**Kick-off: wall-mounted gas central heating boiler**

Landlords are taking old floor-standing boilers out of flats that have no usable chimney. They want a room-sealed boiler, for radiators only, that takes the place of one kitchen wall cupboard. We plan 20,000 a year at a factory cost below £280, without the flue kit.

**Heat.** At least 12 kW into the water. The user sets the flow temperature, over at least 50 to 80 °C.

**Space.** It goes into a 400 mm gap between cupboards. It stands no more than 360 mm off the wall and is no more than 960 mm high, including the flue's turn toward the wall. Service may use up to 350 mm of free space below it.

**Mass.** No more than 35 kg empty, for two fitters on steps.

**Flue.** It takes the standard 60/100 mm concentric kit, leaving to the rear, the left or the right. Our drilling template puts the axis of a side flue 162.5 mm from the wall.

**Water.** Sealed circuits of up to 40 L in all, filled cold to 1 to 1.5 bar, with 3 bar as the limit. Flow and return pipes are 22 mm, the relief pipe 15 mm.

**Gas and mains.** Natural gas at 20 mbar through a 1/2 inch thread. 230 V from a 3 A fused spur.

**Safety.** The burner must stop if water flow or air flow fails, or if the water overheats. No combustion gas may leak into the room. The boiler will be certified to EN 15502 and its burner control to EN 298.

**Service.** The yearly service is done from the front, with the cupboards left in place on both sides.

Processes, suppliers and layout are open. Please come back with a layout, the sums behind it, and an honest list of what still needs testing.

The designer's answer:

**Fitting a vessel, a fire and a flue into one cupboard**

The 400 mm gap and the 360 mm depth settle the layout, so I start with the largest lump, the expansion vessel. Forty litres of water swell by about 4%, or 1.6 L. With 1 bar of air charge and a cold fill at 1.5 bar, a 6 L vessel still takes 6 × (2/2.5 − 2/4) = 1.8 L before 3 bar. But the safety valve needs about a tenth in hand to stay shut, and at 2.7 bar the same sum gives only 1.56 L. So 6 L falls just short at that fill, and the vessel or its air charge must change.

A flat 6 L vessel is 330 mm across its rim and 80.5 mm thick. Standing above the boiler it would bring the height to about 1,200 mm. Beside a 302 mm wide sealed chamber it leaves about 8 mm to each cupboard once the casing is on. Behind the chamber it costs only depth, so I make the rear frame 95 mm deep and stand the vessel in it. The sealed chamber then runs from 94 to 305 mm off the wall, and the casing closes at 325 mm. The body is 366 mm wide, which leaves 17 mm a side. Pump, valves and gas line go below the chamber.

**Moving the air**

Input is about 15.4 kW. With roughly twice the air it needs, that is 9 L/s cold and nearly 13 L/s hot. In the flue's 57 mm bore this runs at 5 m/s, a velocity head of about 11 Pa. Half a metre of hot gas gives less than 2 Pa of natural draught, so the boiler needs a fan.

A fan blowing into the chamber would run cooler, but it would push every leak into the room. I put it after the heat exchanger, where it draws. The chamber then stands under slight suction and leaks go inward. The price is a fan that bears gas at about 140 °C.

A 42 mm orifice in the fan's outlet gives the air switch its signal, which I estimate at 54 Pa hot. The switch makes at 45 Pa and breaks at 35, so it trips at √(35/54) = 80% of the flow.

The aluminium elbow turns in a 100 mm spigot on the 162.5 mm axis. Two screws enter a groove all round its nose, so it locks at any angle.

**Making and catching the heat**

Seven 1.3 mm jets at about 11 mbar pass roughly 0.45 L/s of gas, or 15.4 kW. Each feeds a blade of two pressed stainless halves. The 434 slots of 1.2 × 3.2 mm carry 15,400/1,667 = 9 W/mm². A modulating valve and fan would follow the load more closely. The cost aim decides against them: the burner runs at one rate, on or off.

For the exchanger I compare three materials. The 71 copper fins, 160 × 64 × 0.3 mm, give 1.27 m² and weigh 1.7 kg. Cast iron with the same surface and 4 mm fins weighs 18 kg and takes the boiler to about 46 kg, far over 35. Stainless fins of the copper size conduct so poorly that they work at about half effect. So it is copper, with five 18 mm tubes brazed through the fins. At 90% efficiency it yields 13.9 kW, an estimate to be tested.

The fire box is 0.8 mm ferritic stainless steel, lined with 10 mm refractory board.

**A quarter of a litre of water**

The exchanger holds only about 0.25 L. If the pump stops with the fire alight, that water heats at 13,900/(0.25 × 4,190) = 13 K a second. A capillary thermostat cannot follow that, so I add a flow switch. All the water passes an 8 mm throat in the brass manifold, and the pressure drop moves a diaphragm against a spring. By my estimate it makes at 480 L/h and breaks at 390. Behind it stand a 45–85 °C control thermostat and a 105 °C cut-out with manual reset. The cut-out's bulb lies in a pocket on the exchanger's outlet leg.

**What 20,000 a year asks of the pieces**

This volume pays for press tools and moulds. The frame is 1 mm steel, spot welded and powder coated. The casing is 0.8 mm steel, folded rather than deep drawn. The chamber is 0.8 mm galvanised sheet, with holes kept off the bends and flanges at least 15 mm wide where screws go. One side panel serves both sides when turned over, which saves a tool, and both ends of the exchanger and of the burner use the same plates.

The fascia is one flame-retardant ABS moulding with 2.5 mm walls and drafted wells for the knobs. In sheet steel it would need separate bezels and bosses. The manifold is forged brass, machined at its ports. The elbow is cast, because two concentric bends joined by webs cannot be folded.

Pump, fan, gas valve, safety valve, vessel, thermostats and air switch are bought as tested units. The load is at most 190 W, or 0.8 A, so small relays on one board switch everything behind a 3 A fuse.

**Getting in from the front**

Two screws free the fascia, which swings down 92° on pivots near the wall. A notch in its floor stops about 10 mm short of the 22 mm pipes. The casing's lower edge then pulls off its two pins, and the casing lifts 9 mm to free its hooks and, once its earth lead is undone, comes forward. The pump's head comes off forward on four screws. The flue stub slides up the elbow's nose to free the fan, so hood, fan and burner also leave by the front.

Assembly follows the same direction. Weld and coat the frame; fit manifold, pump and pipes; lower in the vessel. Hang the chamber body, then fit injector rail, burner, gas valve and fire box. The brazed exchanger goes in next, then hood, fan and fire door. Close the chamber, hang the casing, fit the service valves and gas cock, hinge on the fascia and wire it, and set the elbow last.

**Check against the brief**

- Output of 12 kW: estimated at 13.9 kW, to be tested.
- Flow temperature 50–80 °C: met, 45–85 °C.
- 400 mm gap: met, 366 mm wide.
- Depth 360 mm: met, 325.5 mm over the name strip.
- Height 960 mm: met, 867 mm from the service valves to the top of the elbow.
- Space below, 350 mm: met; the open fascia hangs about 265 mm down.
- Mass 35 kg: met, 29 kg.
- Flue: met, 60/100, turning all round, axis at 162.5 mm.
- 40 L circuit: met by calculation at a 1 bar fill; missed at 1.5 bar, 1.56 L against 1.6 L, until the vessel or its charge is changed. A larger system needs a second vessel.
- 3 bar: the safety valve lifts there; tightness is to be tested.
- Pipe, gas and mains connections: met; 22 mm flow and return, 15 mm relief, Rc 1/2 gas, 0.8 A against 3 A.
- Burner stops on lost flow, lost air or overheating: provided; trip points to be tested, the air switch with the longest flue.
- No leak into the room: the suction serves it; to be tested.
- EN 15502 and EN 298: to be tested. The control's firmware is still to be written, and its mains input needs a 2 kV surge test.
- Yearly service from the front: met as drawn; casing, chamber front, fire door, hood, fan and burner all leave forward.
- Cost of £280: not costed; it needs a priced parts list before release. The single-rate burner, folded casing, shared panels and bought units serve it.

Besides the vessel, three weak spots stay open. The bypass opens at about 380 L/h, just below the point where the flow switch drops out. It protects the pump, but when most radiators shut, the burner stops. The 0.4 bar cartridge must give way to one that opens while the flow is still above 480 L/h. The 8 mm throat also costs pump pressure, because a wider one would not move the diaphragm against its spring; what is left for the radiators has to be worked out from the pump's curve. And changing the exchanger is not a front job: it is 268 mm wide over its bends and the chamber's opening is 266, so at least one side panel must come off. It has seven screws driven from the side, with 49 mm to the cupboard. Either the opening grows past 287 mm, the width over the exchanger's union nuts, or the buyer agrees to this, which I have yet to ask.

design.py (build123d, millimetres) builds the pieces and their assembly, and ends with product, the parts list, where each made piece names the folder of its shop programs. Its other words: bodies: what moves as one, the first standing still; joins: how the copies of a body hold; joints: a tree, each at 0 in the pose drawn; stops: copies that meet at the end of a range; followers: pushed along until they touch; springs: their two ends; cables: drawn only; order: each copy with the way it comes from, and how far; show: about six seconds of the product at work; stands: false if it is held, hung or bolted down; mounted: what a wall, door or bench holds; slings: cloth or cord fast to two bodies; yearly: how many are made in a year; spec: the ratings, loads, sizes and flows of such a product. Part 1 of 4:

FILE: design.py
"""Wall-mounted, room-sealed gas central heating boiler, 13.9 kW. The wall is y = 0."""
from math import cos, hypot, radians, sin, tan

from build123d import *


# Body and frame
WIDTH, HEIGHT, DEPTH = 366, 700, 325
HALF = WIDTH / 2
T, FRAME_T, PLATE_T = 0.8, 1, 2  # panels, frame, brackets
FRAME_D, FRONT_LIP, NARROW_LIP, REAR_LIP = 95, 21, 12, 13
RAIL_STEP, RAIL_LOW, JOGGLE_Z = 4, 630, (638, 691)
RAIL_WINDOWS, RAIL_HOLE = [((29, 96), (646, 682)), ((119, 139), (663, 681))], (163, 681)
RAIL_FACE = -2 * FRAME_T - RAIL_STEP
MEMBER_Z, MEMBER_H, MEMBER_X = (385, 605), 30, 140
BASE_Z, WALL_SCREW = 55, (-8, 90)
CLEAR, PILOT = 4.3, 2.8  # for 3.9 tapping screws
SPRING_WASHER_T = 0.5  # under the M4 screws that clamp the fascia's plastic
LAP = 18  # flanges that take screws

# Casing
CASE_BACK, CASE_LIP, CASE_R = -96.2, 12, 3
CASE_LOW, KNEE_Y, KNEE_R, SLOPE = 160, -152, 20, 30
RISE = tan(radians(SLOPE))
CASE_FRONT_LOW = 260
SIGHT_Z, SIGHT_SLOT = 326, (30, 8)
HOOK_X, HOOK_Y, HOOK_Z, HOOK_PITCH, HANGER_Y, RIVET_HOLE = 176, -119, 688, 10, -245, 3.2
PIN_X, PIN_Z, PIN_D, PIN_L, PIN_SHANK = 170, 270, 6, 11, 7
CATCH_D, CATCH_EDGE = 9, 14  # the hole for a pin's catch, and from its centre to the return's edge
LOCK_AT, LOCK_Y, CLIP_T, TAB_W, TAB_EDGE = [(-130, 233), (130, 233)], -307.5, 0.5, 80, 7  # the fascia's closing screws
TAB_Y, TAB_LOW = LOCK_Y + CLIP_T, LOCK_AT[0][1] - TAB_EDGE
CASE_EARTH_AT = (161, 250)

# Expansion vessel
VESSEL_Z, VESSEL_R, VESSEL_RIM, VESSEL_Y = 500, 156, 165, (-7, -87.5)
VESSEL_SCREWS = [(-20, 677), (20, 677)]
VESSEL_PORT = (-40, 334)  # x, z

# Sealed chamber
BOX_X, BOX_BACK, BOX_FRONT, FLOOR_Z, TOP_Z = 151, -94, -305, 250, 705
BOX_RETURN, BOX_TAB = 21, 133
BOX_MID, PANEL_H = (FLOOR_Z + TOP_Z) / 2, TOP_Z - FLOOR_Z - 4
SCREW_UP = PANEL_H / 2 - 9  # the panels' screws, from mid height
SIDE_TOP_Y, SIDE_LOW_Y, FRONT_X, CORNER_X = -221, -190, 80, 140
FOAM, FOAM_SET, TAPE_W, SPACER_D = 3, 2, 15, 6  # seals: free, and squeezed down to the spacers
SIDE_X, DOOR_Y = BOX_X - T - FOAM_SET, BOX_FRONT  # the panels' outer faces
DOOR_TOP, DOOR_LIP, SEAM_Y, SEAM_PITCH = TOP_Z - LAP - 1, 8, -104, 95  # seam: the screws down a side panel's rear edge
SILL_X, SILL_Y = SIDE_X - T - FOAM_SET, DOOR_Y + T + FOAM_SET  # the flanges behind them
EMBOSS_H, SIDE_EMBOSS, FRONT_EMBOSS = 2, (130, 170, 15), (190, 190, 15)  # height; width, length, corner
SIDE_FIELDS, FRONT_FIELD = [(-205, -100), (-205, 100)], (0, 40)
WINDOW_D = 36
GROMMET_AT, GROMMET_D, GROMMET_LEADS = (134, -286), 12, 6.4
COVER_AT, COVER_D, COVER_BOSS, COVER_RISE, COVER_PCD = (89, -234), 127, 78, 3, 115
SEAT_D, SEAT_H, SEAT_BORE, SEAT_R = 124, 6, 100, 1.6
COVER_SCREWS, COVER_SPARES = (30, 150, 270), (15, 90, 210, 330)
COVER_Z = TOP_Z + SEAT_H + FOAM_SET
AIR_STUDS = [(0, -33), (0, 33)]

# Flue: 60/100 concentric
FLUE_Y, FLUE_D, CORE_D, TUBE_WALL = -162.5, 100, 60, 1.5
ELBOW_Z, ELBOW_R, ELBOW_WALL = 717, 100, 4.5
AIR_NOSE, FLUE_NOSE, OUTLET_NOSE, NOSE_PLAY = 24, 35, 15, 0.4
WEBS, WEB_ARC = (5, 72), 13
SEAL_CORD, SEAL_GROOVE, SEAL_DEEP, SEAL_BACK = 2, 2.6, 1.35, 5  # back: from a nose's tip
LEAD_W, LEAD_L = 0.7, 2  # the lead-in on a tube's end that passes an O-ring
KEEP_Z, KEEP_GROOVE, KEEP_ANGLES, SPIGOT_L = -6, 3.4, (5, 105), 26  # two screws keep the elbow down and lock it
STUB_Z, STUB_L, STUB_IN, STUB_SEAL, STUB_SCREW = 645, 55, 15, 4, 10.5  # the stub slides 17 up the elbow's nose to free the fan

# Combustion chamber
FIRE_Y, FIRE_Z, FIRE_X, FIRE_HALF, FIRE_H, BOARD_T = -205, 300, 104, 80, 161, 10
FIRE_FLANGE, FIRE_SCREWS = 116.5, [(x, z) for x in (-111, 111) for z in (65, 135)]
STAY_Z, STAY_SCREW_X, STAY_SCREW_Z, LINING_SCREWS = 460, 122, 40, [(-40, 90), (40, 90)]
STAY_D = BOX_BACK - T - (FIRE_Y + FIRE_HALF + T)
PITCH, EAVE_X, EAVE_END = 28, 100, 111  # the hood's slope
RIDGE = EAVE_X * tan(radians(PITCH))
HOOD_FRONT, HOOD_REAR = [(-24, 7.5), (24, 7.5)], [(58, 18), (90, 18)]  # screws: along the slope, above it
FAN_S, FAN_Y, FAN_R, FAN_H, FAN_EYE = 52, -195.5, 58, 42, 70
FAN_FEET = [(25, -61), (-25, -61), (-40, 52)]

# Heat exchanger: five passes, 1.3 square metres
FINS, FIN_PITCH, FIN_T, FIN_H = 71, 2.8, 0.3, 64
FIN_L = (FINS - 1) * FIN_PITCH + FIN_T
END_T, END_H, END_COLLAR = 1, 67, 2
COIL_Z = FIRE_Z + FIRE_H + END_H / 2
HOOD_Z = COIL_Z + END_H / 2
PASS_Y, PASS_Z = 32, 18
PASSES = [(k * PASS_Y, PASS_Z if k % 2 else -PASS_Z) for k in range(-2, 3)]
PASS_D, PASS_L, PIPE_D, PIPE_WALL, PIPE_R, PIPE_IN = 18, 203, 16, 1, 24, 24
RETURN_R, PASS_WALL, BRAZE_GAP, SOCKET_DEEP = hypot(PASS_Y / 2, PASS_Z), 1.2, 0.1, PIPE_IN - 0.5
POCKET_D, POCKET_WALL, POCKET_L = 8, 0.5, 52  # for the overheat bulb, on the outlet leg just below its first bend

# Burner and gas line
BLADES, BLADE_PITCH, BLADE_T, BLADE_L, BLADE_DEEP, BLADE_Y = 7, 24, 0.5, 132, 6.5, -138
BLADE_X = [(k - (BLADES - 1) / 2) * BLADE_PITCH for k in range(BLADES)]
BLADE_LOW, BLADE_TOP, BLADE_TAB, PORT_Y = -14, 51, (24, 40), 46
VENTURI = [(-12, -10), (2, -10), (20, -4.5), (126, -9), (126, PORT_Y), (6, PORT_Y), (6, 33), (108, 21), (108, 8), (20, 4.5), (2, 10), (-12, 10)]
PORTS, PORT_W, PORT_Z = [14 + 3.4 * k for k in range(31)], 1.2, (2.2, 5.4)
COMB_X, COMB_SCREW, BRIDGE_W, BRIDGE_GAP = 84, (60, 7.5), 20, 2  # the bridge covers the end ports and carries the flame from blade to blade
GAS_X, GAS_Y, JET_H = 36, -111, 17
RAIL_L, RAIL_W, RAIL_H, RAIL_BORE, RAIL_SCREWS = 192, 28, 29, 15, [(-48, -9), (72, -9)]
ELECTRODE_X, ELECTRODE_Y, ELECTRODE_EAR = 88, -240, 15
VALVE_H, VALVE_FEET, FLANGE_W, FLANGE_T = 105, [(-24, 0), (24, 0)], 38, 3
FLANGE_SCREWS = [(x, y) for x in (-12, 12) for y in (-12, 12)]
GAS_SCREWS = [(-20, 35), (20, 35)]
GASKET_T, GASKET_SET = 1, 0.8  # as cut, as squeezed

# Pipe threads of ISO 228: major diameter, pitch
G14, G38, G12, G34, G1 = (13.157, 1.337), (16.662, 1.337), (20.955, 1.814), (26.441, 1.814), (33.249, 2.309)
M3, M4, M6_FINE, M8_FINE, M10_FINE, M12_FINE, M16_FINE, M16_GLAND = (3, 0.5), (4, 0.7), (6, 0.75), (8, 1), (10, 1), (12, 1), (16, 1), (16, 1.5)
TAPPING = (3.9, 1.755)
# Unions, measured from the end face of the male thread
WASHER_FREE, WASHER_T, COLLAR_RIM, COLLAR_L, NUT_ON, NUT_LIP = 2, 1.7, 3, 12, 9, 3  # the washer: as cut, as squeezed
PIPE_START = WASHER_T + 2
SMALL_UNION, PUMP_UNION = (24, 19), (30, 24)  # flange and sleeve, for G3/4 and G1 nuts
NIPPLE_HEX, NIPPLE_THREAD, PORT_THREAD, RELIEF_W, COCK_TAIL = 7, 11, 14, 3, 12
BULK_AF, BULK_HEX, BULK_L, BULK_SOCKET, BULK_Z, BACK_NUT = 30, 6, 20, 10, 325, 9

# Water group
WATER_Y, RETURN_X, FLOW_X, CROSS_Z = -40, -126, -40, 91
LEG_D, LEG_X, LEG_LOW, LEG_TOP, POST_D, POST_X = 32, RETURN_X - FLOW_X, BASE_Z - CROSS_Z, 22, 20, -37
INLET_X, GAUGE_PORT_X, GAUGE_BOSS, FACE_Y, RELIEF_Z, RELIEF_D = 46, LEG_X - 22, 24, -24, -6, 28
RELIEF_PORT, RELIEF_DROP, RELIEF_PIPE, RELIEF_END = (46, 24), 31, 15, -25  # port: along the safety valve, below its axis
WATERWAY, THROAT, THROAT_X = 14, 8, 19  # all water passes the throat: 35 mbar and 3.8 N on the diaphragm at 350 L/h
BYPASS_X, BYPASS_L = -30, 14
PUMP_Z, PUMP_L = 197, 130
TAIL_L, TAIL_THREAD, TAIL_BORE, TAIL_KEY = PUMP_Z - PUMP_L / 2 - WASHER_T - CROSS_Z - LEG_TOP, 12, 12.5, 12
SENSOR_D, SENSOR_ROOM, SENSOR_DEEP, SENSOR_PCD, LOW_TAP = 62, 44, 4.5, 53, THROAT_X - 6
SENSOR_SCREWS = [(x * SENSOR_PCD / 8**0.5, y * SENSOR_PCD / 8**0.5) for x in (-1, 1) for y in (-1, 1)]
DIAPHRAGM_SET, LID_T, LID_H, LID_RECESS, GLAND_DEEP, EYE_T = 1, 5, 19, 1.5, 12.5, 2.5
DISC_D, DISC_T, DISC_STEPS, SENSOR_PIN_D, SENSOR_PIN = 29, 2.5, (1.5, 16, 4), 2.5, 40  # steps: the rim's thickness, pad, spring peg
SPRING_D, SPRING_WIRE, SPRING_L, SPRING_FREE = 5.5, 0.6, 10, 14  # 4.8 to 7.2 N: the switch makes at about 480 L/h and breaks at 390
GLAND_AF, GLAND_HEAD, GLAND_NOSE, GLAND_L, GLAND_STUD = 12, 4, 6.6, GLAND_DEEP - 0.1, 7
GLAND_HOLES = [(8, GLAND_DEEP - 1.5), (7, GLAND_DEEP), (SENSOR_PIN_D + 1.7, GLAND_DEEP + 1.4), (SENSOR_PIN_D + 0.2, LID_H)]  # M8 x 1, its drill, the O-ring's pocket, the pin's way
BULB_Z, BULB_D, BULB_L = 145, 6.5, 60

# Wiring
CORD_AT, CONTROLS_AT, IGNITER_AT, IGNITER_SCREWS = (152, -22), (118, -22), (105, -70), [(-28, 0), (28, 0)]
TERMINALS_AT, TERMINAL_SCREWS, TERMINAL_W, TERMINAL_H = (159, -74), [(-12, 0), (12, 0)], 16.5, 6.4
POLES = [-16, -8, 0, 8, 16]  # L, N, empty, and two for a volt-free room thermostat or clock
EARTH_AT = [(168, -50), (146, -50)]  # the supply's own stud, and one for the bonding leads
LOOM_AT, LOOM_D, COVER_TIE_X, TIE_W, TIE_T = (100, -50), 10, 78, 3.6, 1.2
TIE_SLOTS, TIE_SLOT = ((-LOOM_D - TIE_T) / 2, (LOOM_D + TIE_T) / 2), (TIE_T + 1, TIE_W + 1)
LINTEL_SLOTS, CHAMBER_LOOM_D = [(x, SILL_Y + 5) for x in (124, -60)], 6  # two ties hold the chamber's leads away from the fire box

# Fascia
WALL, PANEL_Y, BAND_LOW, FACE_CORNER, SEAM = 2.5, -311, 241, 3, 0.6
WING_DRAFT = 0.5
BEVEL_W, BEVEL_H = 12, 16.5
STRIP_Z, STRIP_SIZE, STRIP_T, SUNK = 250, (348, 9.5), 0.5, 0.8
GATE_POCKET, GATE_SUNK, GATE_CONE = 7, 0.5, 59  # a dimple under the name strip keeps the sprue's mark clear of it
DIAL_Z, KNOB_X, GAUGE_X, CLOCK_X, PANEL_H2 = 183, (-132, -47), 38.5, 127.5, 74
PANELS = [(-88.5, 152), (GAUGE_X, PANEL_H2)]  # middle, width
LINE_Z, LINE_L, BUTTON_Z, BUTTON_X, BUTTON_D = 134, 330, 113, (KNOB_X[0], CLOCK_X), 28
KNOB_D, KNOB_DISH, KNOB_SKIRT, GRIP_W, GRIP_H, GRIP_TAIL = 43, 5, 4, 10, 4.5, 13
WELL_DEEP, CONTROL_SCREWS, SPINDLE_L = 12, [(-14, 0), (14, 0)], 11.5
GAUGE_D, GAUGE_HOLE, CLOCK_W, CLOCK_RING, CLOCK_DEEP, CAP_D, CAP_PROUD = 48, 45, 73, (64, 58), 8, 20, 4.5
LENS = (42, 0.3, 1.3)  # diameter, from, to: it sits in a groove of the bezel
CLOCK_T, CLOCK_LUGS, CLOCK_BARB, CAP_LOW, CAP_THREAD = 2, (-20, 20), -CLOCK_DEEP - 0.1, 5 - WELL_DEEP, 7
INSERT_D, LIMIT_BUSH, KNOB_HUB, KNOB_CLIP = 12.6, WELL_DEEP + WALL, 10.4, 0.3
VENT_Z, VENT_X, VENT_SIZE = (28, 43, 58, 73), 82, (128, 4)
PIVOT, HINGE_TAB_Y, HINGE_SCREW_X, HINGE_SCREW_Z = (-62, 8), -180, 163, (36, 58)
POST_DIA, POST_L, ARM_T, ARM_HALF, STOP_R = 7.1, 10, 3, 8, 33  # clinch standoffs as pivot and stop
FASCIA_OPEN, NOTCH_Y = 92, -170
HINGE_STOP = tuple(Vector(PIVOT) + Vector(STOP_R, ARM_HALF + POST_DIA / 2).rotate(Axis.Z, FASCIA_OPEN))[:2]
THRUST_T, DISC_SPRING = 1.2, (14, 7.2, 0.8, 1.1)  # outside, bore, thickness, free height: they brake the fascia's fall
POST_FOOT = HALF - FRAME_T
HINGE_X = POST_FOOT - 2 * ARM_T - THRUST_T

# Ignition controller
PCB_AT, PCB_Y, PCB_SIZE, PCB_T, PCB_LID_H = (-14, 124.5), -300, (180, 60), 1.6, 26
PCB_HOLES = [(x, y) for x in (-85, 85) for y in (-25, 25)]
PCB_POSTS = [(-43, 15), (0, 15), (38, 15), (52, -14)]  # back the plugs
LID_EARS = [(-100, -14), (100, 14)]
# Four plugs of four different families, so that none fits another's place
SUPPLY_PINS, LOAD_PINS = [(-74 + 7.92 * k, 22) for k in range(4)], [(-34 + 7.62 * k, 22) for k in range(10)]
SIGNAL_PINS, PROBE_PIN = [(43 + 3 * k, y) for k in range(7) for y in (-21, -24)], (75, -20)
PLUG_WINDOWS = [((-62, 22.5), (33, 13)), ((0, 22.5), (80, 13)), ((52, -23), (28, 12)), (PROBE_PIN, (7, 6))]  # middle, size
BAY_H, BAY_SIZE, BAYS = 8, (200, 60), [(0, 44.5), (134, -45)]  # the cover is low round the plugs, which stand out of it

UP, CUT = (Align.CENTER, Align.CENTER, Align.MIN), Mode.SUBTRACT


# Features. Across an axis, places are (y, z) for "x", (x, z) for "y" and (x, y) for "z".
def on(axis, at=0):
    return {"x": Plane.YZ.offset(at), "y": Plane.XZ.offset(-at), "z": Plane.XY.offset(at)}[axis]


def spots(axis, at, places, way=1):
    """Locations on a plane, their z along the axis or against it."""
    turn = Rot(180 * ((way < 0) != (axis == "y")), 0, 0)
    return [on(axis, at).location * Pos(*p) * turn for p in places]


def moved(places, by):
    return [(u + by[0], v + by[1]) for u, v in places]


def ring(d, angles):
    return [(d / 2 * cos(radians(a)), d / 2 * sin(radians(a))) for a in angles]


def both(half):
    return -half, half


def block(xs, ys, zs, mode=Mode.ADD):
    with Locations((min(xs), min(ys), min(zs))):
        Box(*(abs(b - a) for a, b in (xs, ys, zs)), align=Align.MIN, mode=mode)


def boss(axis, span, d, places=((0, 0),), mode=Mode.ADD, draft=0):
    """Rounds of diameter d at the start of span, which widen by draft toward its end."""
    length = abs(span[1] - span[0])
    with Locations(*spots(axis, span[0], places, span[1] - span[0])):
        if draft:
            Cone(d / 2, d / 2 + length * tan(radians(draft)), length, align=UP, mode=mode)
        else:
            Cylinder(d / 2, length, align=UP, mode=mode)


def bore(axis, span, d, places=((0, 0),), draft=0):
    boss(axis, span, d, places, CUT, draft)


def prism(axis, span, points, radius=0, mode=Mode.ADD):
    """An outline, with a radius for all corners or for each, extruded along span."""
    with BuildPart() as part:
        with BuildSketch(on(axis, sum(span) / 2)):
            with BuildLine():
                FilletPolyline(*points, radius=radius, close=True) if radius else Polyline(*points, close=True)
            make_face()
        extrude(amount=abs(span[1] - span[0]) / 2, both=True)
    add(part.part, mode=mode)


def hexagon(span, flats, mode=Mode.ADD):
    prism("z", span, ring(flats / cos(radians(30)), range(0, 360, 60)), mode=mode)


def turned(points, mode=Mode.ADD):
    """A profile of (radius, z), revolved."""
    with BuildPart() as part:
        with BuildSketch(Plane.XZ):
            Polygon(*points, align=None)
        revolve(axis=Axis.Z)
    add(part.part, mode=mode)


def folded(axis, span, points, t=T, inside=None):
    """Sheet that lies to the left of a line of points, bent at each corner."""
    line = [Vector(p) for p in points]
    left = [(b - a).normalized().rotate(Axis.Z, 90) for a, b in zip(line, line[1:])]
    middle = [p + (u + v) * (t / 2 / (1 + u.dot(v))) for p, u, v in zip(line, left[:1] + left, left + left[-1:])]
    with BuildPart() as part:
        with BuildSketch(on(axis, sum(span) / 2)):
            with BuildLine():
                FilletPolyline(*middle, radius=[r + t / 2 for r in inside or [t] * (len(line) - 2)])
            trace(line_width=t)
        extrude(amount=abs(span[1] - span[0]) / 2, both=True)
    add(part.part)


def emboss(face, size, h, t=T):
    """A raised field on a sheet's face: a round or a rounded rectangle, with walls at 45 degrees."""
    with BuildPart() as field:
        for grow, z in ((h, 0), (0, h)):
            with BuildSketch(Plane.XY.offset(z)):
                Circle(size[0] / 2 + grow) if len(size) == 1 else RectangleRounded(size[0] + 2 * grow, size[1] + 2 * grow, size[2] + grow)
        loft(ruled=True)
    add(face * field.part)
    add(face * Pos(0, 0, -t) * field.part, mode=CUT)


def pipe(points, d=PIPE_D, radius=PIPE_R):
    with BuildPart() as tube:
        with BuildLine() as way:
            FilletPolyline(*points, radius=radius)
        with BuildSketch(Plane(points[0], z_dir=Vector(points[1]) - Vector(points[0]))):
            Circle(d / 2)
            Circle(d / 2 - PIPE_WALL, mode=CUT)
        sweep(path=way.wire())
    return tube.part


def handed(part, hand):
    return part if hand > 0 else part.mirror(Plane.YZ)


# Frame
def make_frame_side(hand):
    flange = (-FRAME_D, FRAME_T - FRAME_D)
    with BuildPart() as side:
        folded("z", (0, HEIGHT), [(-FRONT_LIP, -FRAME_D), (0, -FRAME_D), (0, 0), (-REAR_LIP, 0)], FRAME_T)
        block((-FRONT_LIP, -NARROW_LIP), flange, (HOOK_Z, HEIGHT), CUT)  # leaves the ledge for the casing's hook
        block((-FRONT_LIP, -NARROW_LIP), flange, (0, FLOOR_Z), CUT)  # clears the pump
        block((-FRONT_LIP, -4), flange, (0, BASE_Z - 5), CUT)  # clears the hinge arm
        bore("y", flange, CLEAR, [(PIN_X - HALF, PIN_Z)])
        bore("y", (0, -FRAME_T), 5, [WALL_SCREW])
    return handed(side.part, hand)


def make_hanging_rail():
    back, sheet, (low, high) = -FRAME_T, (0, RAIL_FACE), JOGGLE_Z
    with BuildPart() as rail:
        folded("x", both(HALF - 2 * FRAME_T), [(back, RAIL_LOW), (back, low), (back - RAIL_STEP, low + RAIL_STEP), (back - RAIL_STEP, high - RAIL_STEP), (back, high), (back, HEIGHT)], FRAME_T)
        for s in (-1, 1):
            for xs, zs in RAIL_WINDOWS:
                block([s * x for x in xs], sheet, zs, CUT)
            bore("y", sheet, 6, [(s * RAIL_HOLE[0], RAIL_HOLE[1])])  # clear of the joggle
        bore("y", sheet, 6.4, VESSEL_SCREWS)  # for M5 clinch nuts
    return rail.part


def make_cross_member():
    with BuildPart() as member:
        folded("x", both(HALF - 3), [(5, MEMBER_H / 2), (0, MEMBER_H / 2), (0, -MEMBER_H / 2), (5, -MEMBER_H / 2)], FRAME_T)
        bore("y", (0, FRAME_T), PILOT, [(x, 0) for x in both(MEMBER_X)])
    return member.part


def make_base():
    end, sheet = HALF - FRAME_T, (0, -FRAME_T)
    with BuildPart() as base:
        folded("y", (4 - FRAME_D, -3), [(-end, LAP), (-end, -FRAME_T), (end, -FRAME_T), (end, LAP)], FRAME_T)
        folded("x", both(end - 2), [(-1, -12), (-1, 0), (2 - FRAME_D, 0), (2 - FRAME_D, -12)], FRAME_T)
        for s in (-1, 1):  # the rear lip stops short of the frame's flanges
            block((s * (HALF - REAR_LIP - 2), s * end), (0, -3), (0, -12), CUT)
        bore("z", sheet, 28, [(RETURN_X, WATER_Y), (FLOW_X, WATER_Y)])
        bore("z", sheet, 5.5, [(FLOW_X + POST_X, WATER_Y)])
        bore("z", sheet, PILOT, moved(GAS_SCREWS, (GAS_X, GAS_Y)) + moved(IGNITER_SCREWS, IGNITER_AT))
        bore("z", sheet, 1.7, moved(TERMINAL_SCREWS, TERMINALS_AT))
        bore("z", sheet, 16.2, [CORD_AT, CONTROLS_AT])
        bore("z", sheet, 4, EARTH_AT)
        with Locations(*[(LOOM_AT[0] + x, LOOM_AT[1]) for x in TIE_SLOTS]):
            Box(*TIE_SLOT, 2 * FRAME_T, mode=CUT)
    return base.part

def make_hinge_plate():
    rear, front, low, high = PIVOT[0] + 15, HINGE_STOP[0] - 15, 0, HINGE_STOP[1] + 9
    with BuildPart() as plate:
        prism("x", both(ARM_T / 2), [(front, low), (rear, low), (rear, high), (front, high)], 3)
        bore("x", both(ARM_T), POST_DIA, [PIVOT, HINGE_STOP])
    return plate.part


def make_locating_pin():
    with BuildPart() as pin:
        turned([(0, -PIN_SHANK), (1.6, -PIN_SHANK), (2, 0.5 - PIN_SHANK), (2, 0), (PIN_D / 2, 0), (PIN_D / 2, PIN_L - 3), (1.5, PIN_L), (0, PIN_L)])
    return pin.part


# Casing
def lower_edge(drop, front):
    """The seam between casing and fascia, seen from the side."""
    return [(-FRAME_D, CASE_LOW - drop), (KNEE_Y, CASE_LOW - drop), (front, CASE_LOW - drop + (KNEE_Y - front) * RISE)]


def make_casing():
    bend, corner, lip = 2 * T, CASE_R - DEPTH, PIN_X - CATCH_EDGE
    with BuildPart() as casing:
        folded("z", (CASE_LOW, HEIGHT - bend), [(-lip, CASE_BACK), (-HALF, CASE_BACK), (-HALF, -DEPTH), (HALF, -DEPTH), (HALF, CASE_BACK), (lip, CASE_BACK)], inside=[T, CASE_R - T, CASE_R - T, T])
        for span in ((CASE_LOW, PIN_Z - 15), (PIN_Z + 15, HEIGHT)):  # the return is wide only at the catches
            block(both(HALF - 8), (CASE_BACK, CASE_BACK - T), span, CUT)
        prism("x", both(HALF), [*lower_edge(0, corner), (corner, CASE_FRONT_LOW + bend), (-DEPTH, CASE_FRONT_LOW + bend), (-DEPTH, 0), (-FRAME_D, 0)], [0, KNEE_R, 0, 0, 0, 0, 0], CUT)
        folded("y", (corner, CASE_BACK - bend), [(HALF, HEIGHT - 5), (HALF, HEIGHT), (-HALF, HEIGHT), (-HALF, HEIGHT - 5)])
        folded("x", both(HALF - CASE_R), [(CASE_LIP - DEPTH, HEIGHT), (-DEPTH, HEIGHT), (-DEPTH, CASE_FRONT_LOW), (TAB_Y, CASE_FRONT_LOW), (TAB_Y, TAB_LOW)])
        block(both(HALF - CASE_LIP), (CASE_LIP - DEPTH, CASE_BACK), (HEIGHT - T, HEIGHT), CUT)
        for s in (-1, 1):
            with Locations(Pos(s * (HALF - 8), 8 - DEPTH, HEIGHT) * Rot(0, 0, -s * 45)):
                Box(15, 0.4, 2 * T, mode=CUT)  # mitre of the top flanges
            bore("z", (HEIGHT - T, HEIGHT), RIVET_HOLE, [(s * HOOK_X, HOOK_Y + y) for y in both(HOOK_PITCH)])
            bore("z", (HEIGHT - T, HEIGHT), 4, [(s * HOOK_X, HOOK_Y), (s * HOOK_X, HANGER_Y)])
        inner, outer = (LOCK_AT[1][0] + x for x in both(TAB_W / 2))
        for xs in ((CASE_R - HALF, -outer), both(inner), (outer, HALF - CASE_R)):  # two tabs stay
            block(xs, (8 - DEPTH, TAB_Y + T), (TAB_LOW, CASE_FRONT_LOW + T), CUT)
        bore("y", (TAB_Y, TAB_Y + T), 5, LOCK_AT)
        bore("y", (TAB_Y, TAB_Y + T), CLEAR, [CASE_EARTH_AT])
        bore("y", (CASE_BACK, CASE_BACK - T), CATCH_D, [(x, PIN_Z) for x in both(PIN_X)])
        with BuildSketch(on("y", -DEPTH)), Locations((0, SIGHT_Z)):
            SlotOverall(*SIGHT_SLOT)
        extrude(amount=-T, mode=CUT)
    return casing.part


def make_hook(hand):
    leg, notch, ledge = (-7, -6), -FRAME_D - HOOK_Y, HOOK_Z - HEIGHT + T
    with BuildPart() as hook:
        folded("y", both(16), [(5, 0), (leg[0], 0), (leg[0], -19)], FRAME_T)
        prism("x", leg, [(16, -19), (notch - 2, -19), (notch - 2, ledge), (notch + 2, ledge), (notch + 2, -19), (37, -19), (37, -2), (16, -2)], [0, 1, 0, 0, 1, 4, 4, 0])
        bore("z", (0, -FRAME_T), RIVET_HOLE, [(0, y) for y in both(HOOK_PITCH)])
        bore("z", (0, -FRAME_T), 4)
    return handed(hook.part, hand)


# Sealed chamber
SIDE_SCREWS = [(SIDE_TOP_Y, BOX_MID + SCREW_UP), (SIDE_LOW_Y, BOX_MID - SCREW_UP)]
TOP_SCREWS = [(x, BOX_MID + SCREW_UP) for x in (-FRONT_X, FRONT_X)]
DOOR_SCREWS = [(s * x, z) for x, z in ((FRONT_X, DOOR_TOP - 8), (FRONT_X, BOX_MID - SCREW_UP), (CORNER_X, BOX_MID)) for s in (-1, 1)]
SEAM_SCREWS = [(SEAM_Y, BOX_MID + k * SEAM_PITCH) for k in range(-2, 3)]


def make_chamber_back():
    with BuildPart() as back:
        folded("z", (FLOOR_Z, TOP_Z), [(BOX_X, -BOX_RETURN), (BOX_X, 0), (-BOX_X, 0), (-BOX_X, -BOX_RETURN)])
        bore("y", (0, -T), CLEAR, CHAMBER_SCREWS)
        bore("y", (0, -T), PILOT, STAY_SCREWS)
        bore("y", (0, -T), 27, [(x, BULK_Z) for x in both(RETURN_X)])
        bore("x", both(BOX_X), CLEAR, moved(SEAM_SCREWS, (-BOX_BACK, 0)))
    return back.part


def make_chamber_top():
    bend, rear, screw = 2 * T, BOX_BACK - T, BOX_MID + SCREW_UP - TOP_Z
    with BuildPart() as top:
        folded("x", both(BOX_X - bend), [(rear, -LAP), (rear, 0), (BOX_FRONT + bend, 0)])
        folded("x", both(BOX_TAB - 1), [(BOX_FRONT + 5, 0), (BOX_FRONT, 0), (BOX_FRONT, -LAP)])
        folded("y", (BOX_FRONT + bend, BOX_BACK - BOX_RETURN - 0.5), [(BOX_X, -LAP), (BOX_X, 0), (-BOX_X, 0), (-BOX_X, -LAP)])
        folded("z", (-LAP, -bend), [(BOX_TAB, BOX_FRONT), (BOX_X, BOX_FRONT), (BOX_X, BOX_FRONT + 5)])  # corner tabs
        folded("z", (-LAP, -bend), [(-BOX_X, BOX_FRONT + 5), (-BOX_X, BOX_FRONT), (-BOX_TAB, BOX_FRONT)])
        bore("z", (0, -T), FLUE_D + 0.2, [(0, FLUE_Y)])
        bore("z", (0, -T), SEAT_BORE, [COVER_AT])
        bore("x", both(BOX_X), CLEAR, [(SIDE_TOP_Y, screw)])
        bore("y", (BOX_FRONT, BOX_FRONT + T), CLEAR, [(x, screw) for x in both(FRONT_X)])
    return top.part


def make_lintel():  # backs the front seal
    with BuildPart() as lintel:
        folded("x", both(BOX_TAB - 1), [(SILL_Y + 14, -T), (SILL_Y, -T), (SILL_Y, -2 * LAP), (SILL_Y + 10, -2 * LAP)])
        bore("y", (SILL_Y, SILL_Y + T), PILOT, moved(TOP_SCREWS + DOOR_SCREWS[:2], (0, -TOP_Z)))
        with Locations(*spots("z", -2 * LAP, LINTEL_SLOTS)):
            Box(*TIE_SLOT[::-1], 2 * T, mode=CUT)
    return lintel.part


def make_chamber_floor():
    bend, side, rear, front, screw = 2 * T, SILL_X, BOX_BACK - T, SILL_Y, BOX_MID - SCREW_UP - FLOOR_Z
    with BuildPart() as floor:
        folded("x", both(side - bend), [(front, LAP), (front, 0), (rear, 0), (rear, LAP)])
        folded("y", (front + bend, rear - bend), [(-side, LAP), (-side, 0), (side, 0), (side, LAP)])
        for s in (-1, 1):  # the side panels' flanges close these corners
            block((s * (BOX_TAB - 1), s * side), (front, front + bend), (0, LAP), CUT)
        bore("z", (0, T), 21.5, [(GAS_X, GAS_Y)])
        bore("z", (0, T), CLEAR, moved(RAIL_SCREWS, (0, GAS_Y)) + COMB_SCREWS + ELECTRODE_SCREWS)
        bore("z", (0, T), 8, [(x, ELECTRODE_Y) for x in both(ELECTRODE_X)])
        bore("z", (0, T), GROMMET_D, [GROMMET_AT])
        bore("x", both(side), PILOT, [(SIDE_LOW_Y, screw)])
        bore("y", (front, front + T), PILOT, [(x, screw) for x in both(FRONT_X)])
    return floor.part


def make_chamber_side():
    """One panel for both sides: turned over, its other pair of holes is used. The seals cover the spare pair."""
    with BuildPart() as side:
        folded("z", both(PANEL_H / 2), [(BOX_TAB - SIDE_X, SILL_Y), (0, SILL_Y), (0, BOX_BACK - 2)])
        for field in spots("x", 0, SIDE_FIELDS):
            emboss(field, SIDE_EMBOSS, EMBOSS_H)
        bore("x", (0, -T), PILOT, [(SIDE_TOP_Y, z) for z in both(SCREW_UP)] + moved(SEAM_SCREWS, (0, -BOX_MID)))
        bore("x", (0, -T), CLEAR, [(SIDE_LOW_Y, z) for z in both(SCREW_UP)])
        bore("y", (SILL_Y, SILL_Y + T), PILOT, [(CORNER_X - SIDE_X, 0)])
    return side.part


def make_chamber_front():
    """It goes straight on to its seal, below the top's flange. The lips stiffen its edges and give a grip."""
    bend, low, top = 2 * T, -PANEL_H / 2, DOOR_TOP - BOX_MID
    with BuildPart() as front:
        folded("x", both(SIDE_X - bend), [(low, 0), (top, 0), (top, DOOR_LIP)])
        folded("y", (low + 25, top - bend), [(-SIDE_X, DOOR_LIP), (-SIDE_X, 0), (SIDE_X, 0), (SIDE_X, DOOR_LIP)])
        emboss(Pos(*FRONT_FIELD, T), FRONT_EMBOSS, EMBOSS_H)
        bore("z", (0, T), CLEAR, moved(DOOR_SCREWS, (0, -BOX_MID)))
        bore("z", (0, T), WINDOW_D, [(0, SIGHT_Z - BOX_MID)])
    return front.part


def make_air_spigot():
    outside, inside = FLUE_D / 2, FLUE_D / 2 - TUBE_WALL
    with BuildPart() as spigot:
        turned([(inside, -SPIGOT_L), (outside, -SPIGOT_L), (outside, 0), (inside + LEAD_W, 0), (inside, -LEAD_L)])
        for angle in KEEP_ANGLES:
            with Locations(Rot(0, 0, angle)):
                bore("x", (0, FLUE_D), M3[0], [(0, KEEP_Z)])
    return spigot.part


def seat_cup(skin, low=0):
    with BuildPart() as cup:
        boss("z", (low, SEAT_H - T + skin), SEAT_D - 2 * (T - skin))
        fillet(cup.edges().group_by(Axis.Z)[-1], SEAT_R + skin)
    return cup.part


def make_cover_seat():
    with BuildPart() as seat:
        add(seat_cup(T))
        add(seat_cup(0), mode=CUT)
        bore("z", (0, SEAT_H), SEAT_BORE)
        bore("z", (0, SEAT_H), 2.5, ring(COVER_PCD, COVER_SCREWS))
    return seat.part


def make_cover_gasket():
    with BuildPart() as gasket:
        boss("z", (0, FOAM), COVER_D)
        bore("z", (0, FOAM), SEAT_BORE)
        bore("z", (0, FOAM), SPACER_D, ring(COVER_PCD, COVER_SCREWS))
    return gasket.part


def make_round_cover():
    with BuildPart() as cover:
        boss("z", (0, FRAME_T), COVER_D)
        emboss(Pos(0, 0, FRAME_T), (COVER_BOSS,), COVER_RISE, FRAME_T)
        bore("z", (0, FRAME_T), 3.8, ring(COVER_PCD, COVER_SCREWS + COVER_SPARES))
    return cover.part


# Flue
def flue_sweep(d):
    with BuildPart() as bend:
        with BuildSketch():
            Circle(d / 2)
        revolve(axis=Axis((0, ELBOW_R, 0), (-1, 0, 0)), revolution_arc=90)
    return bend.part


def flue_webs():
    """Four short webs hold the inner tube."""
    with BuildPart() as webs:
        for start in WEBS:
            with BuildSketch(Plane(Pos(0, ELBOW_R) * Rot(-start, 0, 0) * Pos(0, -ELBOW_R))):
                with GridLocations(1, (FLUE_D + CORE_D) / 2 - ELBOW_WALL, 1, 2):
                    Rectangle(ELBOW_WALL, (FLUE_D - CORE_D) / 2)
            revolve(axis=Axis((0, ELBOW_R, 0), (-1, 0, 0)), revolution_arc=WEB_ARC)
    return webs.part


def nose_radius(d):
    return d / 2 - TUBE_WALL - NOSE_PLAY / 2


def flue_nose(d, length, *more):
    """Enters a 60 or 100 tube of a 60/100 flue. It has an O-ring's groove, and more as (z, width)."""
    r = nose_radius(d)
    with BuildPart() as nose:
        turned([(0, 0), (0, -length), (r - 0.8, -length), (r, 0.8 - length), (r, 0)])
        for z, wide in ((SEAL_BACK - length, SEAL_GROOVE), *more):
            turned([(r - SEAL_DEEP, z - wide / 2), (d, z - wide / 2), (d, z + wide / 2), (r - SEAL_DEEP, z + wide / 2)], CUT)
        bore("z", (0, -length), d - 2 * ELBOW_WALL)
    return nose.part


ELBOW_END = spots("y", ELBOW_R, [(0, ELBOW_R)], -1)[0]


def make_flue_elbow():
    """At the outlet the flue's inner tube slides over a nose; its outer tube butts, under the flue kit's band clip."""
    with BuildPart() as elbow:
        for d in (FLUE_D, CORE_D):
            add(flue_sweep(d))
            add(flue_sweep(d - 2 * ELBOW_WALL), mode=CUT)
        add(flue_webs())
        add([flue_nose(FLUE_D, AIR_NOSE, (KEEP_Z, KEEP_GROOVE)), flue_nose(CORE_D, FLUE_NOSE), ELBOW_END * flue_nose(CORE_D, OUTLET_NOSE)])
    return elbow.part


def make_flue_stub():
    outside, inside = CORE_D / 2, CORE_D / 2 - TUBE_WALL
    with BuildPart() as stub:
        turned([(inside, 0), (outside - LEAD_W, 0), (outside, LEAD_L), (outside, STUB_L), (inside + LEAD_W, STUB_L), (inside, STUB_L - LEAD_L)])
    return stub.part


# Combustion chamber
def slope(hand):
    """From the ridge, on the underside of the hood's left or right slope."""
    return Pos(0, 0, RIDGE) * Rot(0, hand * PITCH, 0)


def on_slope(places, above=0):
    return [((p := (slope(1 if s > 0 else -1) * Pos(s, 0, h)).position).X, p.Z + above) for s, h in places]


def gable(half, low, above):
    top = HOOD_Z - FIRE_Z + RIDGE + above
    eave = top - half * tan(radians(PITCH))
    return [(-half, low), (half, low), (half, eave), (0, top), (-half, eave)]


def make_combustion_shell():
    bend, side, front = 2 * T, FIRE_X + T, T - FIRE_HALF
    with BuildPart() as shell:
        folded("z", (bend, FIRE_H), [(FIRE_FLANGE, front), (side, front), (side, FIRE_HALF + T), (-side, FIRE_HALF + T), (-side, front), (-FIRE_FLANGE, front)])
        for span in ((0, 50), (150, FIRE_H)):  # the exchanger's unions and legs pass here
            block(both(FIRE_FLANGE), (-FIRE_HALF, bend - FIRE_HALF), span, CUT)
        ledge = (bend - FIRE_HALF, FIRE_HALF - T)
        folded("y", ledge, [(FIRE_X - 12, 0), (side, 0), (side, 5)])
        folded("y", ledge, [(-side, 5), (-side, 0), (12 - FIRE_X, 0)])
        prism("y", (FIRE_HALF, FIRE_HALF + T), gable(FIRE_X - T, FIRE_H, 28))
        bore("y", (-FIRE_HALF, front), PILOT, FIRE_SCREWS)
        bore("y", (FIRE_HALF, FIRE_HALF + T), PILOT, on_slope(HOOD_REAR, HOOD_Z - FIRE_Z) + LINING_SCREWS)
        bore("x", both(side), PILOT, LINING_SCREWS)
    return shell.part


def make_shell_stay():
    with BuildPart() as stay:
        folded("z", both(STAY_SCREW_Z + 12), [(-14, 0), (0, 0), (0, STAY_D - T), (STAY_SCREW_X - EAVE_X + 8, STAY_D - T)])
        bore("y", (STAY_D - T, STAY_D), CLEAR, [(STAY_SCREW_X - EAVE_X, z) for z in both(STAY_SCREW_Z)])
    return stay.part


def make_combustion_front():
    with BuildPart() as front:
        prism("z", (0, T), gable(FIRE_FLANGE, 0, 16), 3)
        bore("z", (0, T), CLEAR, FIRE_SCREWS + on_slope(HOOD_FRONT, HOOD_Z - FIRE_Z))
        bore("z", (0, T), PILOT, LINING_SCREWS)
        bore("z", (0, T), 16, [(0, SIGHT_Z - FIRE_Z)])
    return front.part


def make_hood():
    with BuildPart() as lips:  # on the right slope
        folded("x", (3, EAVE_X + 9), [(-FIRE_HALF, 13), (-FIRE_HALF, 0), (FIRE_HALF, 0), (FIRE_HALF, 24)])
    with BuildPart() as hood:
        folded("y", both(FIRE_HALF - 2 * T), [(-EAVE_END, 0), (-EAVE_X, 0), (0, RIDGE), (EAVE_X, 0), (EAVE_END, 0)])
        for hand in (-1, 1):
            add(handed(slope(1) * lips.part, hand))
        bore("y", (-FIRE_HALF, T - FIRE_HALF), PILOT, on_slope(HOOD_FRONT))
        bore("y", (FIRE_HALF - T, FIRE_HALF), CLEAR, on_slope(HOOD_REAR))
        with Locations(slope(-1) * Pos(-FAN_S, FAN_Y - FIRE_Y)):
            bore("z", both(2 * T), FAN_EYE)
            bore("z", both(2 * T), PILOT, FAN_FEET)
    return hood.part


# Heat exchanger
def make_fin_stack():
    with BuildPart() as gap:
        Box(2 * (FIRE_HALF - FIN_T), FIN_H, FIN_PITCH - FIN_T, align=UP)
        bore("z", (0, FIN_PITCH), PASS_D + BRAZE_GAP + 2 * FIN_T, PASSES)  # collars
    with BuildPart() as stack:
        Box(2 * FIRE_HALF, FIN_H, FIN_L, align=UP)
        with Locations(*[(0, 0, FIN_T + k * FIN_PITCH) for k in range(FINS - 1)]):
            add(gap.part, mode=CUT)
        bore("z", (0, FIN_L), PASS_D + BRAZE_GAP, PASSES)
    return stack.part


def make_end_plate():
    reach = EAVE_END - FIN_L / 2
    with BuildPart() as plate:
        folded("y", both(FIRE_HALF), [(reach, END_H / 2), (0, END_H / 2), (0, -END_H / 2), (reach, -END_H / 2)], END_T)
        boss("x", (0, END_T + END_COLLAR), PASS_D + BRAZE_GAP + END_T, PASSES)
        bore("x", (0, END_T + END_COLLAR), PASS_D + BRAZE_GAP, PASSES)
        bore("x", (0, END_T), 5, [(0, PASS_Z)])  # locates it in the die and the brazing jig
    return plate.part


def make_water_tube():
    """Each end has a socket with a lead-in and a stop."""
    end, inside, socket = PASS_L / 2, PASS_D / 2 - PASS_WALL, (PIPE_D + BRAZE_GAP) / 2
    half = [(inside, end - SOCKET_DEEP - 0.15), (socket, end - SOCKET_DEEP), (socket, end - 0.45), (socket + 0.45, end), (PASS_D / 2, end)]
    with BuildPart() as tube:
        turned(half + [(r, -z) for r, z in half[::-1]])
    return tube.part


def make_bulb_pocket():
    with BuildPart() as pocket:
        boss("z", (0, POCKET_L), POCKET_D)
        bore("z", (0, POCKET_L), POCKET_D - 2 * POCKET_WALL)
    return pocket.part


def make_return_bend():
    with BuildPart() as bend:
        with BuildLine() as way:
            Line((-PIPE_IN, -RETURN_R), (0, -RETURN_R))
            ThreePointArc((0, -RETURN_R), (RETURN_R, 0), (0, RETURN_R))
            Line((0, RETURN_R), (-PIPE_IN, RETURN_R))
        with BuildSketch(on("x", -PIPE_IN)), Locations((-RETURN_R, 0)):
            Circle(PIPE_D / 2)
            Circle(PIPE_D / 2 - PIPE_WALL, mode=CUT)
        sweep(path=way.wire())
    return bend.part


# Pipe runs, as corner points in the boiler
UNION_Y = BOX_BACK - BULK_L
BULK_PIPE_Y = BOX_BACK + BULK_HEX - BULK_SOCKET
FLOW_UNION_X = FLOW_X + INLET_X + NIPPLE_HEX + NIPPLE_THREAD
GAS_UNION_Z = FLOOR_Z - NIPPLE_HEX - NIPPLE_THREAD

VALVE_Z = BASE_Z + PLATE_T
FLANGE_Z = VALVE_Z + VALVE_H + GASKET_SET
GAS_PIPE_L = GAS_UNION_Z - PIPE_START - FLANGE_Z
RELIEF_KNEE = Vector(RETURN_X, WATER_Y + FACE_Y - RELIEF_PORT[0], CROSS_Z + RELIEF_Z - RELIEF_PORT[1] - RELIEF_DROP)
RELIEF_BEND = RELIEF_KNEE + Vector(1, 1, 0) * (FLOW_X - RETURN_X) / 2  # it runs to the wall between the service valves
RELIEF = Plane(RELIEF_KNEE, x_dir=(0, 0, 1), z_dir=RELIEF_BEND - RELIEF_KNEE).location


def exchanger_leg(hand, y, knee):
    x, z = -hand * RETURN_X, COIL_Z - PASS_Z
    return [(x - hand * (PIPE_R + PIPE_IN), y, z), (x, y, z), (x, knee, BULK_Z), (x, UNION_Y - PIPE_START, BULK_Z)]


RUNS = {
    "inlet leg": exchanger_leg(-1, FIRE_Y - 2 * PASS_Y, FIRE_Y - 2 * PASS_Y),
    "outlet leg": exchanger_leg(1, FIRE_Y + 2 * PASS_Y, -175),
    "return": [(RETURN_X, WATER_Y, PUMP_Z + PUMP_L / 2 + PIPE_START), (RETURN_X, WATER_Y, BULK_Z), (RETURN_X, BULK_PIPE_Y, BULK_Z)],
    "flow": [(-RETURN_X, BULK_PIPE_Y, BULK_Z), (-RETURN_X, WATER_Y, BULK_Z), (-RETURN_X, WATER_Y, CROSS_Z), (FLOW_UNION_X + PIPE_START, WATER_Y, CROSS_Z)],
    "expansion": [(FLOW_X + POST_X, WATER_Y, CROSS_Z + LEG_TOP + 8), (FLOW_X + POST_X, WATER_Y, 150), (VESSEL_PORT[0], WATER_Y, 187), (VESSEL_PORT[0], WATER_Y, VESSEL_PORT[1] - 8)],
    "relief": [(RELIEF * Pos(0, 0, 14)).position, RELIEF_BEND, (RELIEF_BEND.X, RELIEF_END, RELIEF_BEND.Z)],
}
RUN_SIZE = dict.fromkeys(RUNS, (PIPE_D, PIPE_R)) | {"expansion": (8, 16), "relief": (RELIEF_PIPE, PIPE_R)}  # diameter, bend radius


def make_pipe(name):
    return pipe([Vector(p) - Vector(RUNS[name][0]) for p in RUNS[name]], *RUN_SIZE[name])


def make_gas_pipe():
    with BuildPart() as tube:
        boss("z", (0, GAS_PIPE_L), PIPE_D)
        bore("z", (0, GAS_PIPE_L), PIPE_D - 2 * PIPE_WALL)
    return tube.part


def make_collar(union):
    """Brazed on a pipe's end, under its union nut."""
    flange, sleeve, socket, stop = union[0] / 2, union[1] / 2, PIPE_D / 2 + 0.05, PIPE_START - WASHER_T
    with BuildPart() as collar:
        turned([(7, 0), (flange, 0), (flange, COLLAR_RIM), (sleeve, COLLAR_RIM), (sleeve, COLLAR_L), (socket, COLLAR_L), (socket, stop), (7, stop)])
    return collar.part


def make_bulkhead():
    with BuildPart() as nipple:
        hexagon((0, -BULK_HEX), BULK_AF)
        turned([(0, 0), (12, 0), (12, RELIEF_W), (G34[0] / 2, RELIEF_W), (G34[0] / 2, BULK_L - 1.2), (G34[0] / 2 - 1.2, BULK_L), (0, BULK_L)])  # G3/4, with relief
        bore("z", (-BULK_HEX, BULK_L), 14)
        bore("z", (-BULK_HEX, BULK_SOCKET - BULK_HEX), PIPE_D + 0.1)
    return nipple.part


def make_pump_tail():
    flange, sleeve, major, end = PUMP_UNION[0] / 2, PUMP_UNION[1] / 2, G12[0] / 2, TAIL_L + TAIL_THREAD
    with BuildPart() as tail:
        turned([(0, 0), (flange, 0), (flange, COLLAR_RIM), (sleeve, COLLAR_RIM), (sleeve, TAIL_L), (9.2, TAIL_L), (9.2, TAIL_L + RELIEF_W), (major, TAIL_L + RELIEF_W), (major, end - 1.2), (major - 1.2, end), (0, end)])  # G1/2
        hexagon((0, end), TAIL_KEY, CUT)  # for a hexagon key
        bore("z", (0, end), TAIL_BORE)
    return tail.part


# Manifold and flow sensor
def manifold_body(stock=0):
    with BuildPart() as body:
        boss("z", (LEG_LOW - stock, 0), LEG_D)
        boss("z", (LEG_LOW - stock, LEG_TOP + stock), LEG_D, [(LEG_X, 0)])
        boss("z", (LEG_LOW - stock, LEG_TOP + stock), POST_D, [(POST_X, 0)])
        boss("x", (GAUGE_PORT_X - stock, 0), GAUGE_BOSS)
        boss("x", (0, INLET_X + stock), LEG_D - 2)
        Sphere(LEG_D / 2 + 1, rotation=(90, 0, 0))
        for y, places, d in ((FACE_Y, [(0, 0)], SENSOR_D), (FACE_Y, [(LEG_X, RELIEF_Z)], RELIEF_D)):
            boss("y", (y - stock / 2, 0), d - stock * tan(radians(3)), places, draft=3)
    return body.part


BYPASS_SEAT = BYPASS_X - GAUGE_PORT_X
# Holes, by the face that they enter: place, diameter, depth, thread, thread's depth
MANIFOLD_FACES = {"-z": LEG_LOW, "+z": LEG_TOP, "+x": INLET_X, "-x": GAUGE_PORT_X, "-y": FACE_Y}
MANIFOLD_HOLES = {
    "-z": [([(0, 0), (LEG_X, 0)], 19, 17, G12, PORT_THREAD), ([(LEG_X, 0)], 16, 44, None, 0), ([(0, 0)], WATERWAY, THROAT / 2 - LEG_LOW + 1, None, 0), ([(POST_X, 0)], 4.2, 14, (5, 0.8), 11)],
    "+z": [([(LEG_X, 0)], 19, 17, G12, PORT_THREAD), ([(POST_X, 0)], 11.8, 14, G14, 11), ([(POST_X, 0)], 6, LEG_TOP, None, 0)],
    "+x": [([(0, 0)], 19, 17, G12, PORT_THREAD), ([(0, 0)], WATERWAY, INLET_X - THROAT_X, None, 0), ([(0, 0)], THROAT, INLET_X - BYPASS_X - BYPASS_L, None, 0)],
    "-x": [([(0, 0)], 15, 14, G38, 11), ([(0, 0)], 13, BYPASS_SEAT, None, 0), ([(0, 0)], 11, BYPASS_SEAT + BYPASS_L + 4, M12_FINE, BYPASS_SEAT + BYPASS_L + 2)],
    "-y": [([(0, 0)], SENSOR_ROOM, SENSOR_DEEP, None, 0), ([(LEG_X, RELIEF_Z)], 19, 20, G12, PORT_THREAD), ([(0, 0)], SPRING_D + 1, DISC_T + SPRING_L, None, 0), ([(LOW_TAP, 0), (SENSOR_PCD / 2, 0)], 3, 21, None, 0), (SENSOR_SCREWS, 2.5, 10, (3, 0.5), 8)],
}


def make_manifold():
    with BuildPart() as manifold:
        add(manifold_body())
        for (sign, axis), at in MANIFOLD_FACES.items():
            inward = 1 if sign == "-" else -1
            for places, d, depth, thread, length in MANIFOLD_HOLES[sign + axis]:
                bore(axis, (at, at + inward * depth), d, places)
                if thread:
                    bore(axis, (at, at + inward * length), thread[0], places)
    return manifold.part


def sensor_cover_body(stock=0):
    with BuildPart() as body:
        boss("z", (LID_T, -stock), SENSOR_D, draft=3)
        boss("z", (LID_H + stock, LID_T), 18 - 2 * stock * tan(radians(5)), draft=5)
        fillet(body.edges().filter_by(GeomType.CIRCLE).filter_by_position(Axis.Z, LID_T, LID_T), 1.5)
    return body.part


def make_sensor_cover():
    with BuildPart() as cover:
        add(sensor_cover_body())
        bore("z", (0, LID_RECESS), SENSOR_ROOM)
        with BuildSketch(), Locations((SENSOR_PCD / 2 - 4, 0)):
            SlotCenterToCenter(8, 4)  # leads the upstream pressure in
        extrude(amount=LID_RECESS, mode=CUT)
        bore("z", (0, LID_H), 3.4, SENSOR_SCREWS)
        for d, depth in GLAND_HOLES:
            bore("z", (LID_H, LID_H - depth), d)
    return cover.part


def make_diaphragm():
    web, roll, rim, eye = 0.6, 18.5, DIAPHRAGM_SET + 0.2, SENSOR_PIN_D / 2 - 0.1
    with BuildPart() as diaphragm:
        with BuildSketch(Plane.XZ):
            with BuildLine():
                Polyline((roll - 3, 0), (eye, 0), (eye, DIAPHRAGM_SET + LID_RECESS), (4, DIAPHRAGM_SET + LID_RECESS), (5, web), (roll - 3 + web, web), (roll - 3 + web, 0))
                ThreePointArc((roll - 3 + web, 0), (roll, web - 3), (roll + 3 - web, 0))
                Polyline((roll + 3 - web, 0), (roll + 3 - web, web), (SENSOR_ROOM / 2, rim), (SENSOR_D / 2, rim), (SENSOR_D / 2, 0), (roll + 3, 0))
                ThreePointArc((roll + 3, 0), (roll, -3), (roll - 3, 0))
            make_face()
        revolve(axis=Axis.Z)
        bore("z", (0, rim), 3.2, SENSOR_SCREWS + [(SENSOR_PCD / 2, 0)])
    return diaphragm.part


def make_sensor_disc():
    rim, pad, peg = DISC_STEPS
    with BuildPart() as disc:
        for d, depth in ((DISC_D, rim), (pad, DISC_T), (peg, 2 * DISC_T)):
            boss("z", (0, -depth), d)
        bore("z", (0, -2 * DISC_T), SENSOR_PIN_D + 0.1)
    return disc.part


def make_sensor_spring():
    with BuildPart() as spring:
        boss("z", (0, SPRING_L), SPRING_D)
        bore("z", (0, SPRING_L), SPRING_D - 2 * SPRING_WIRE)
    return spring.part


def make_gland():
    nose, top = GLAND_NOSE / 2, GLAND_HEAD + GLAND_STUD
    with BuildPart() as gland:
        hexagon((0, GLAND_HEAD), GLAND_AF)
        turned([(0, 0), (nose, 0), (nose, -2), (4, -2), (4, 3.2 - GLAND_L), (nose, 2.5 - GLAND_L), (nose, -GLAND_L), (0, -GLAND_L)])  # M8 x 1
        turned([(0, GLAND_HEAD), (nose, GLAND_HEAD), (nose, GLAND_HEAD + 1.5), (4, GLAND_HEAD + 1.5), (4, top - 0.6), (3.4, top), (0, top)])  # M8 x 1, for the switch's nut
        bore("z", (-GLAND_L, top), SENSOR_PIN_D + 0.1)
    return gland.part


# Burner and gas line
def blade_form(skin):
    """The punch of a blade half, grown by skin."""
    with BuildPart() as form:
        block((-30, BLADE_L + 20), (BLADE_LOW - 20, BLADE_TOP + 20), (-10, skin))
        with BuildSketch(Plane.XY.offset(skin)):
            Polygon(*VENTURI, align=None)
            fillet(vertices(), 5)
            if skin:
                offset(amount=skin)
        extrude(amount=BLADE_DEEP)
        fillet(form.edges().group_by(Axis.Z)[-1], 2.5 + skin)
        fillet(form.faces().filter_by(Plane.XY).sort_by(Axis.Z)[1].inner_wires()[0].edges(), 2 - skin)
    return form.part
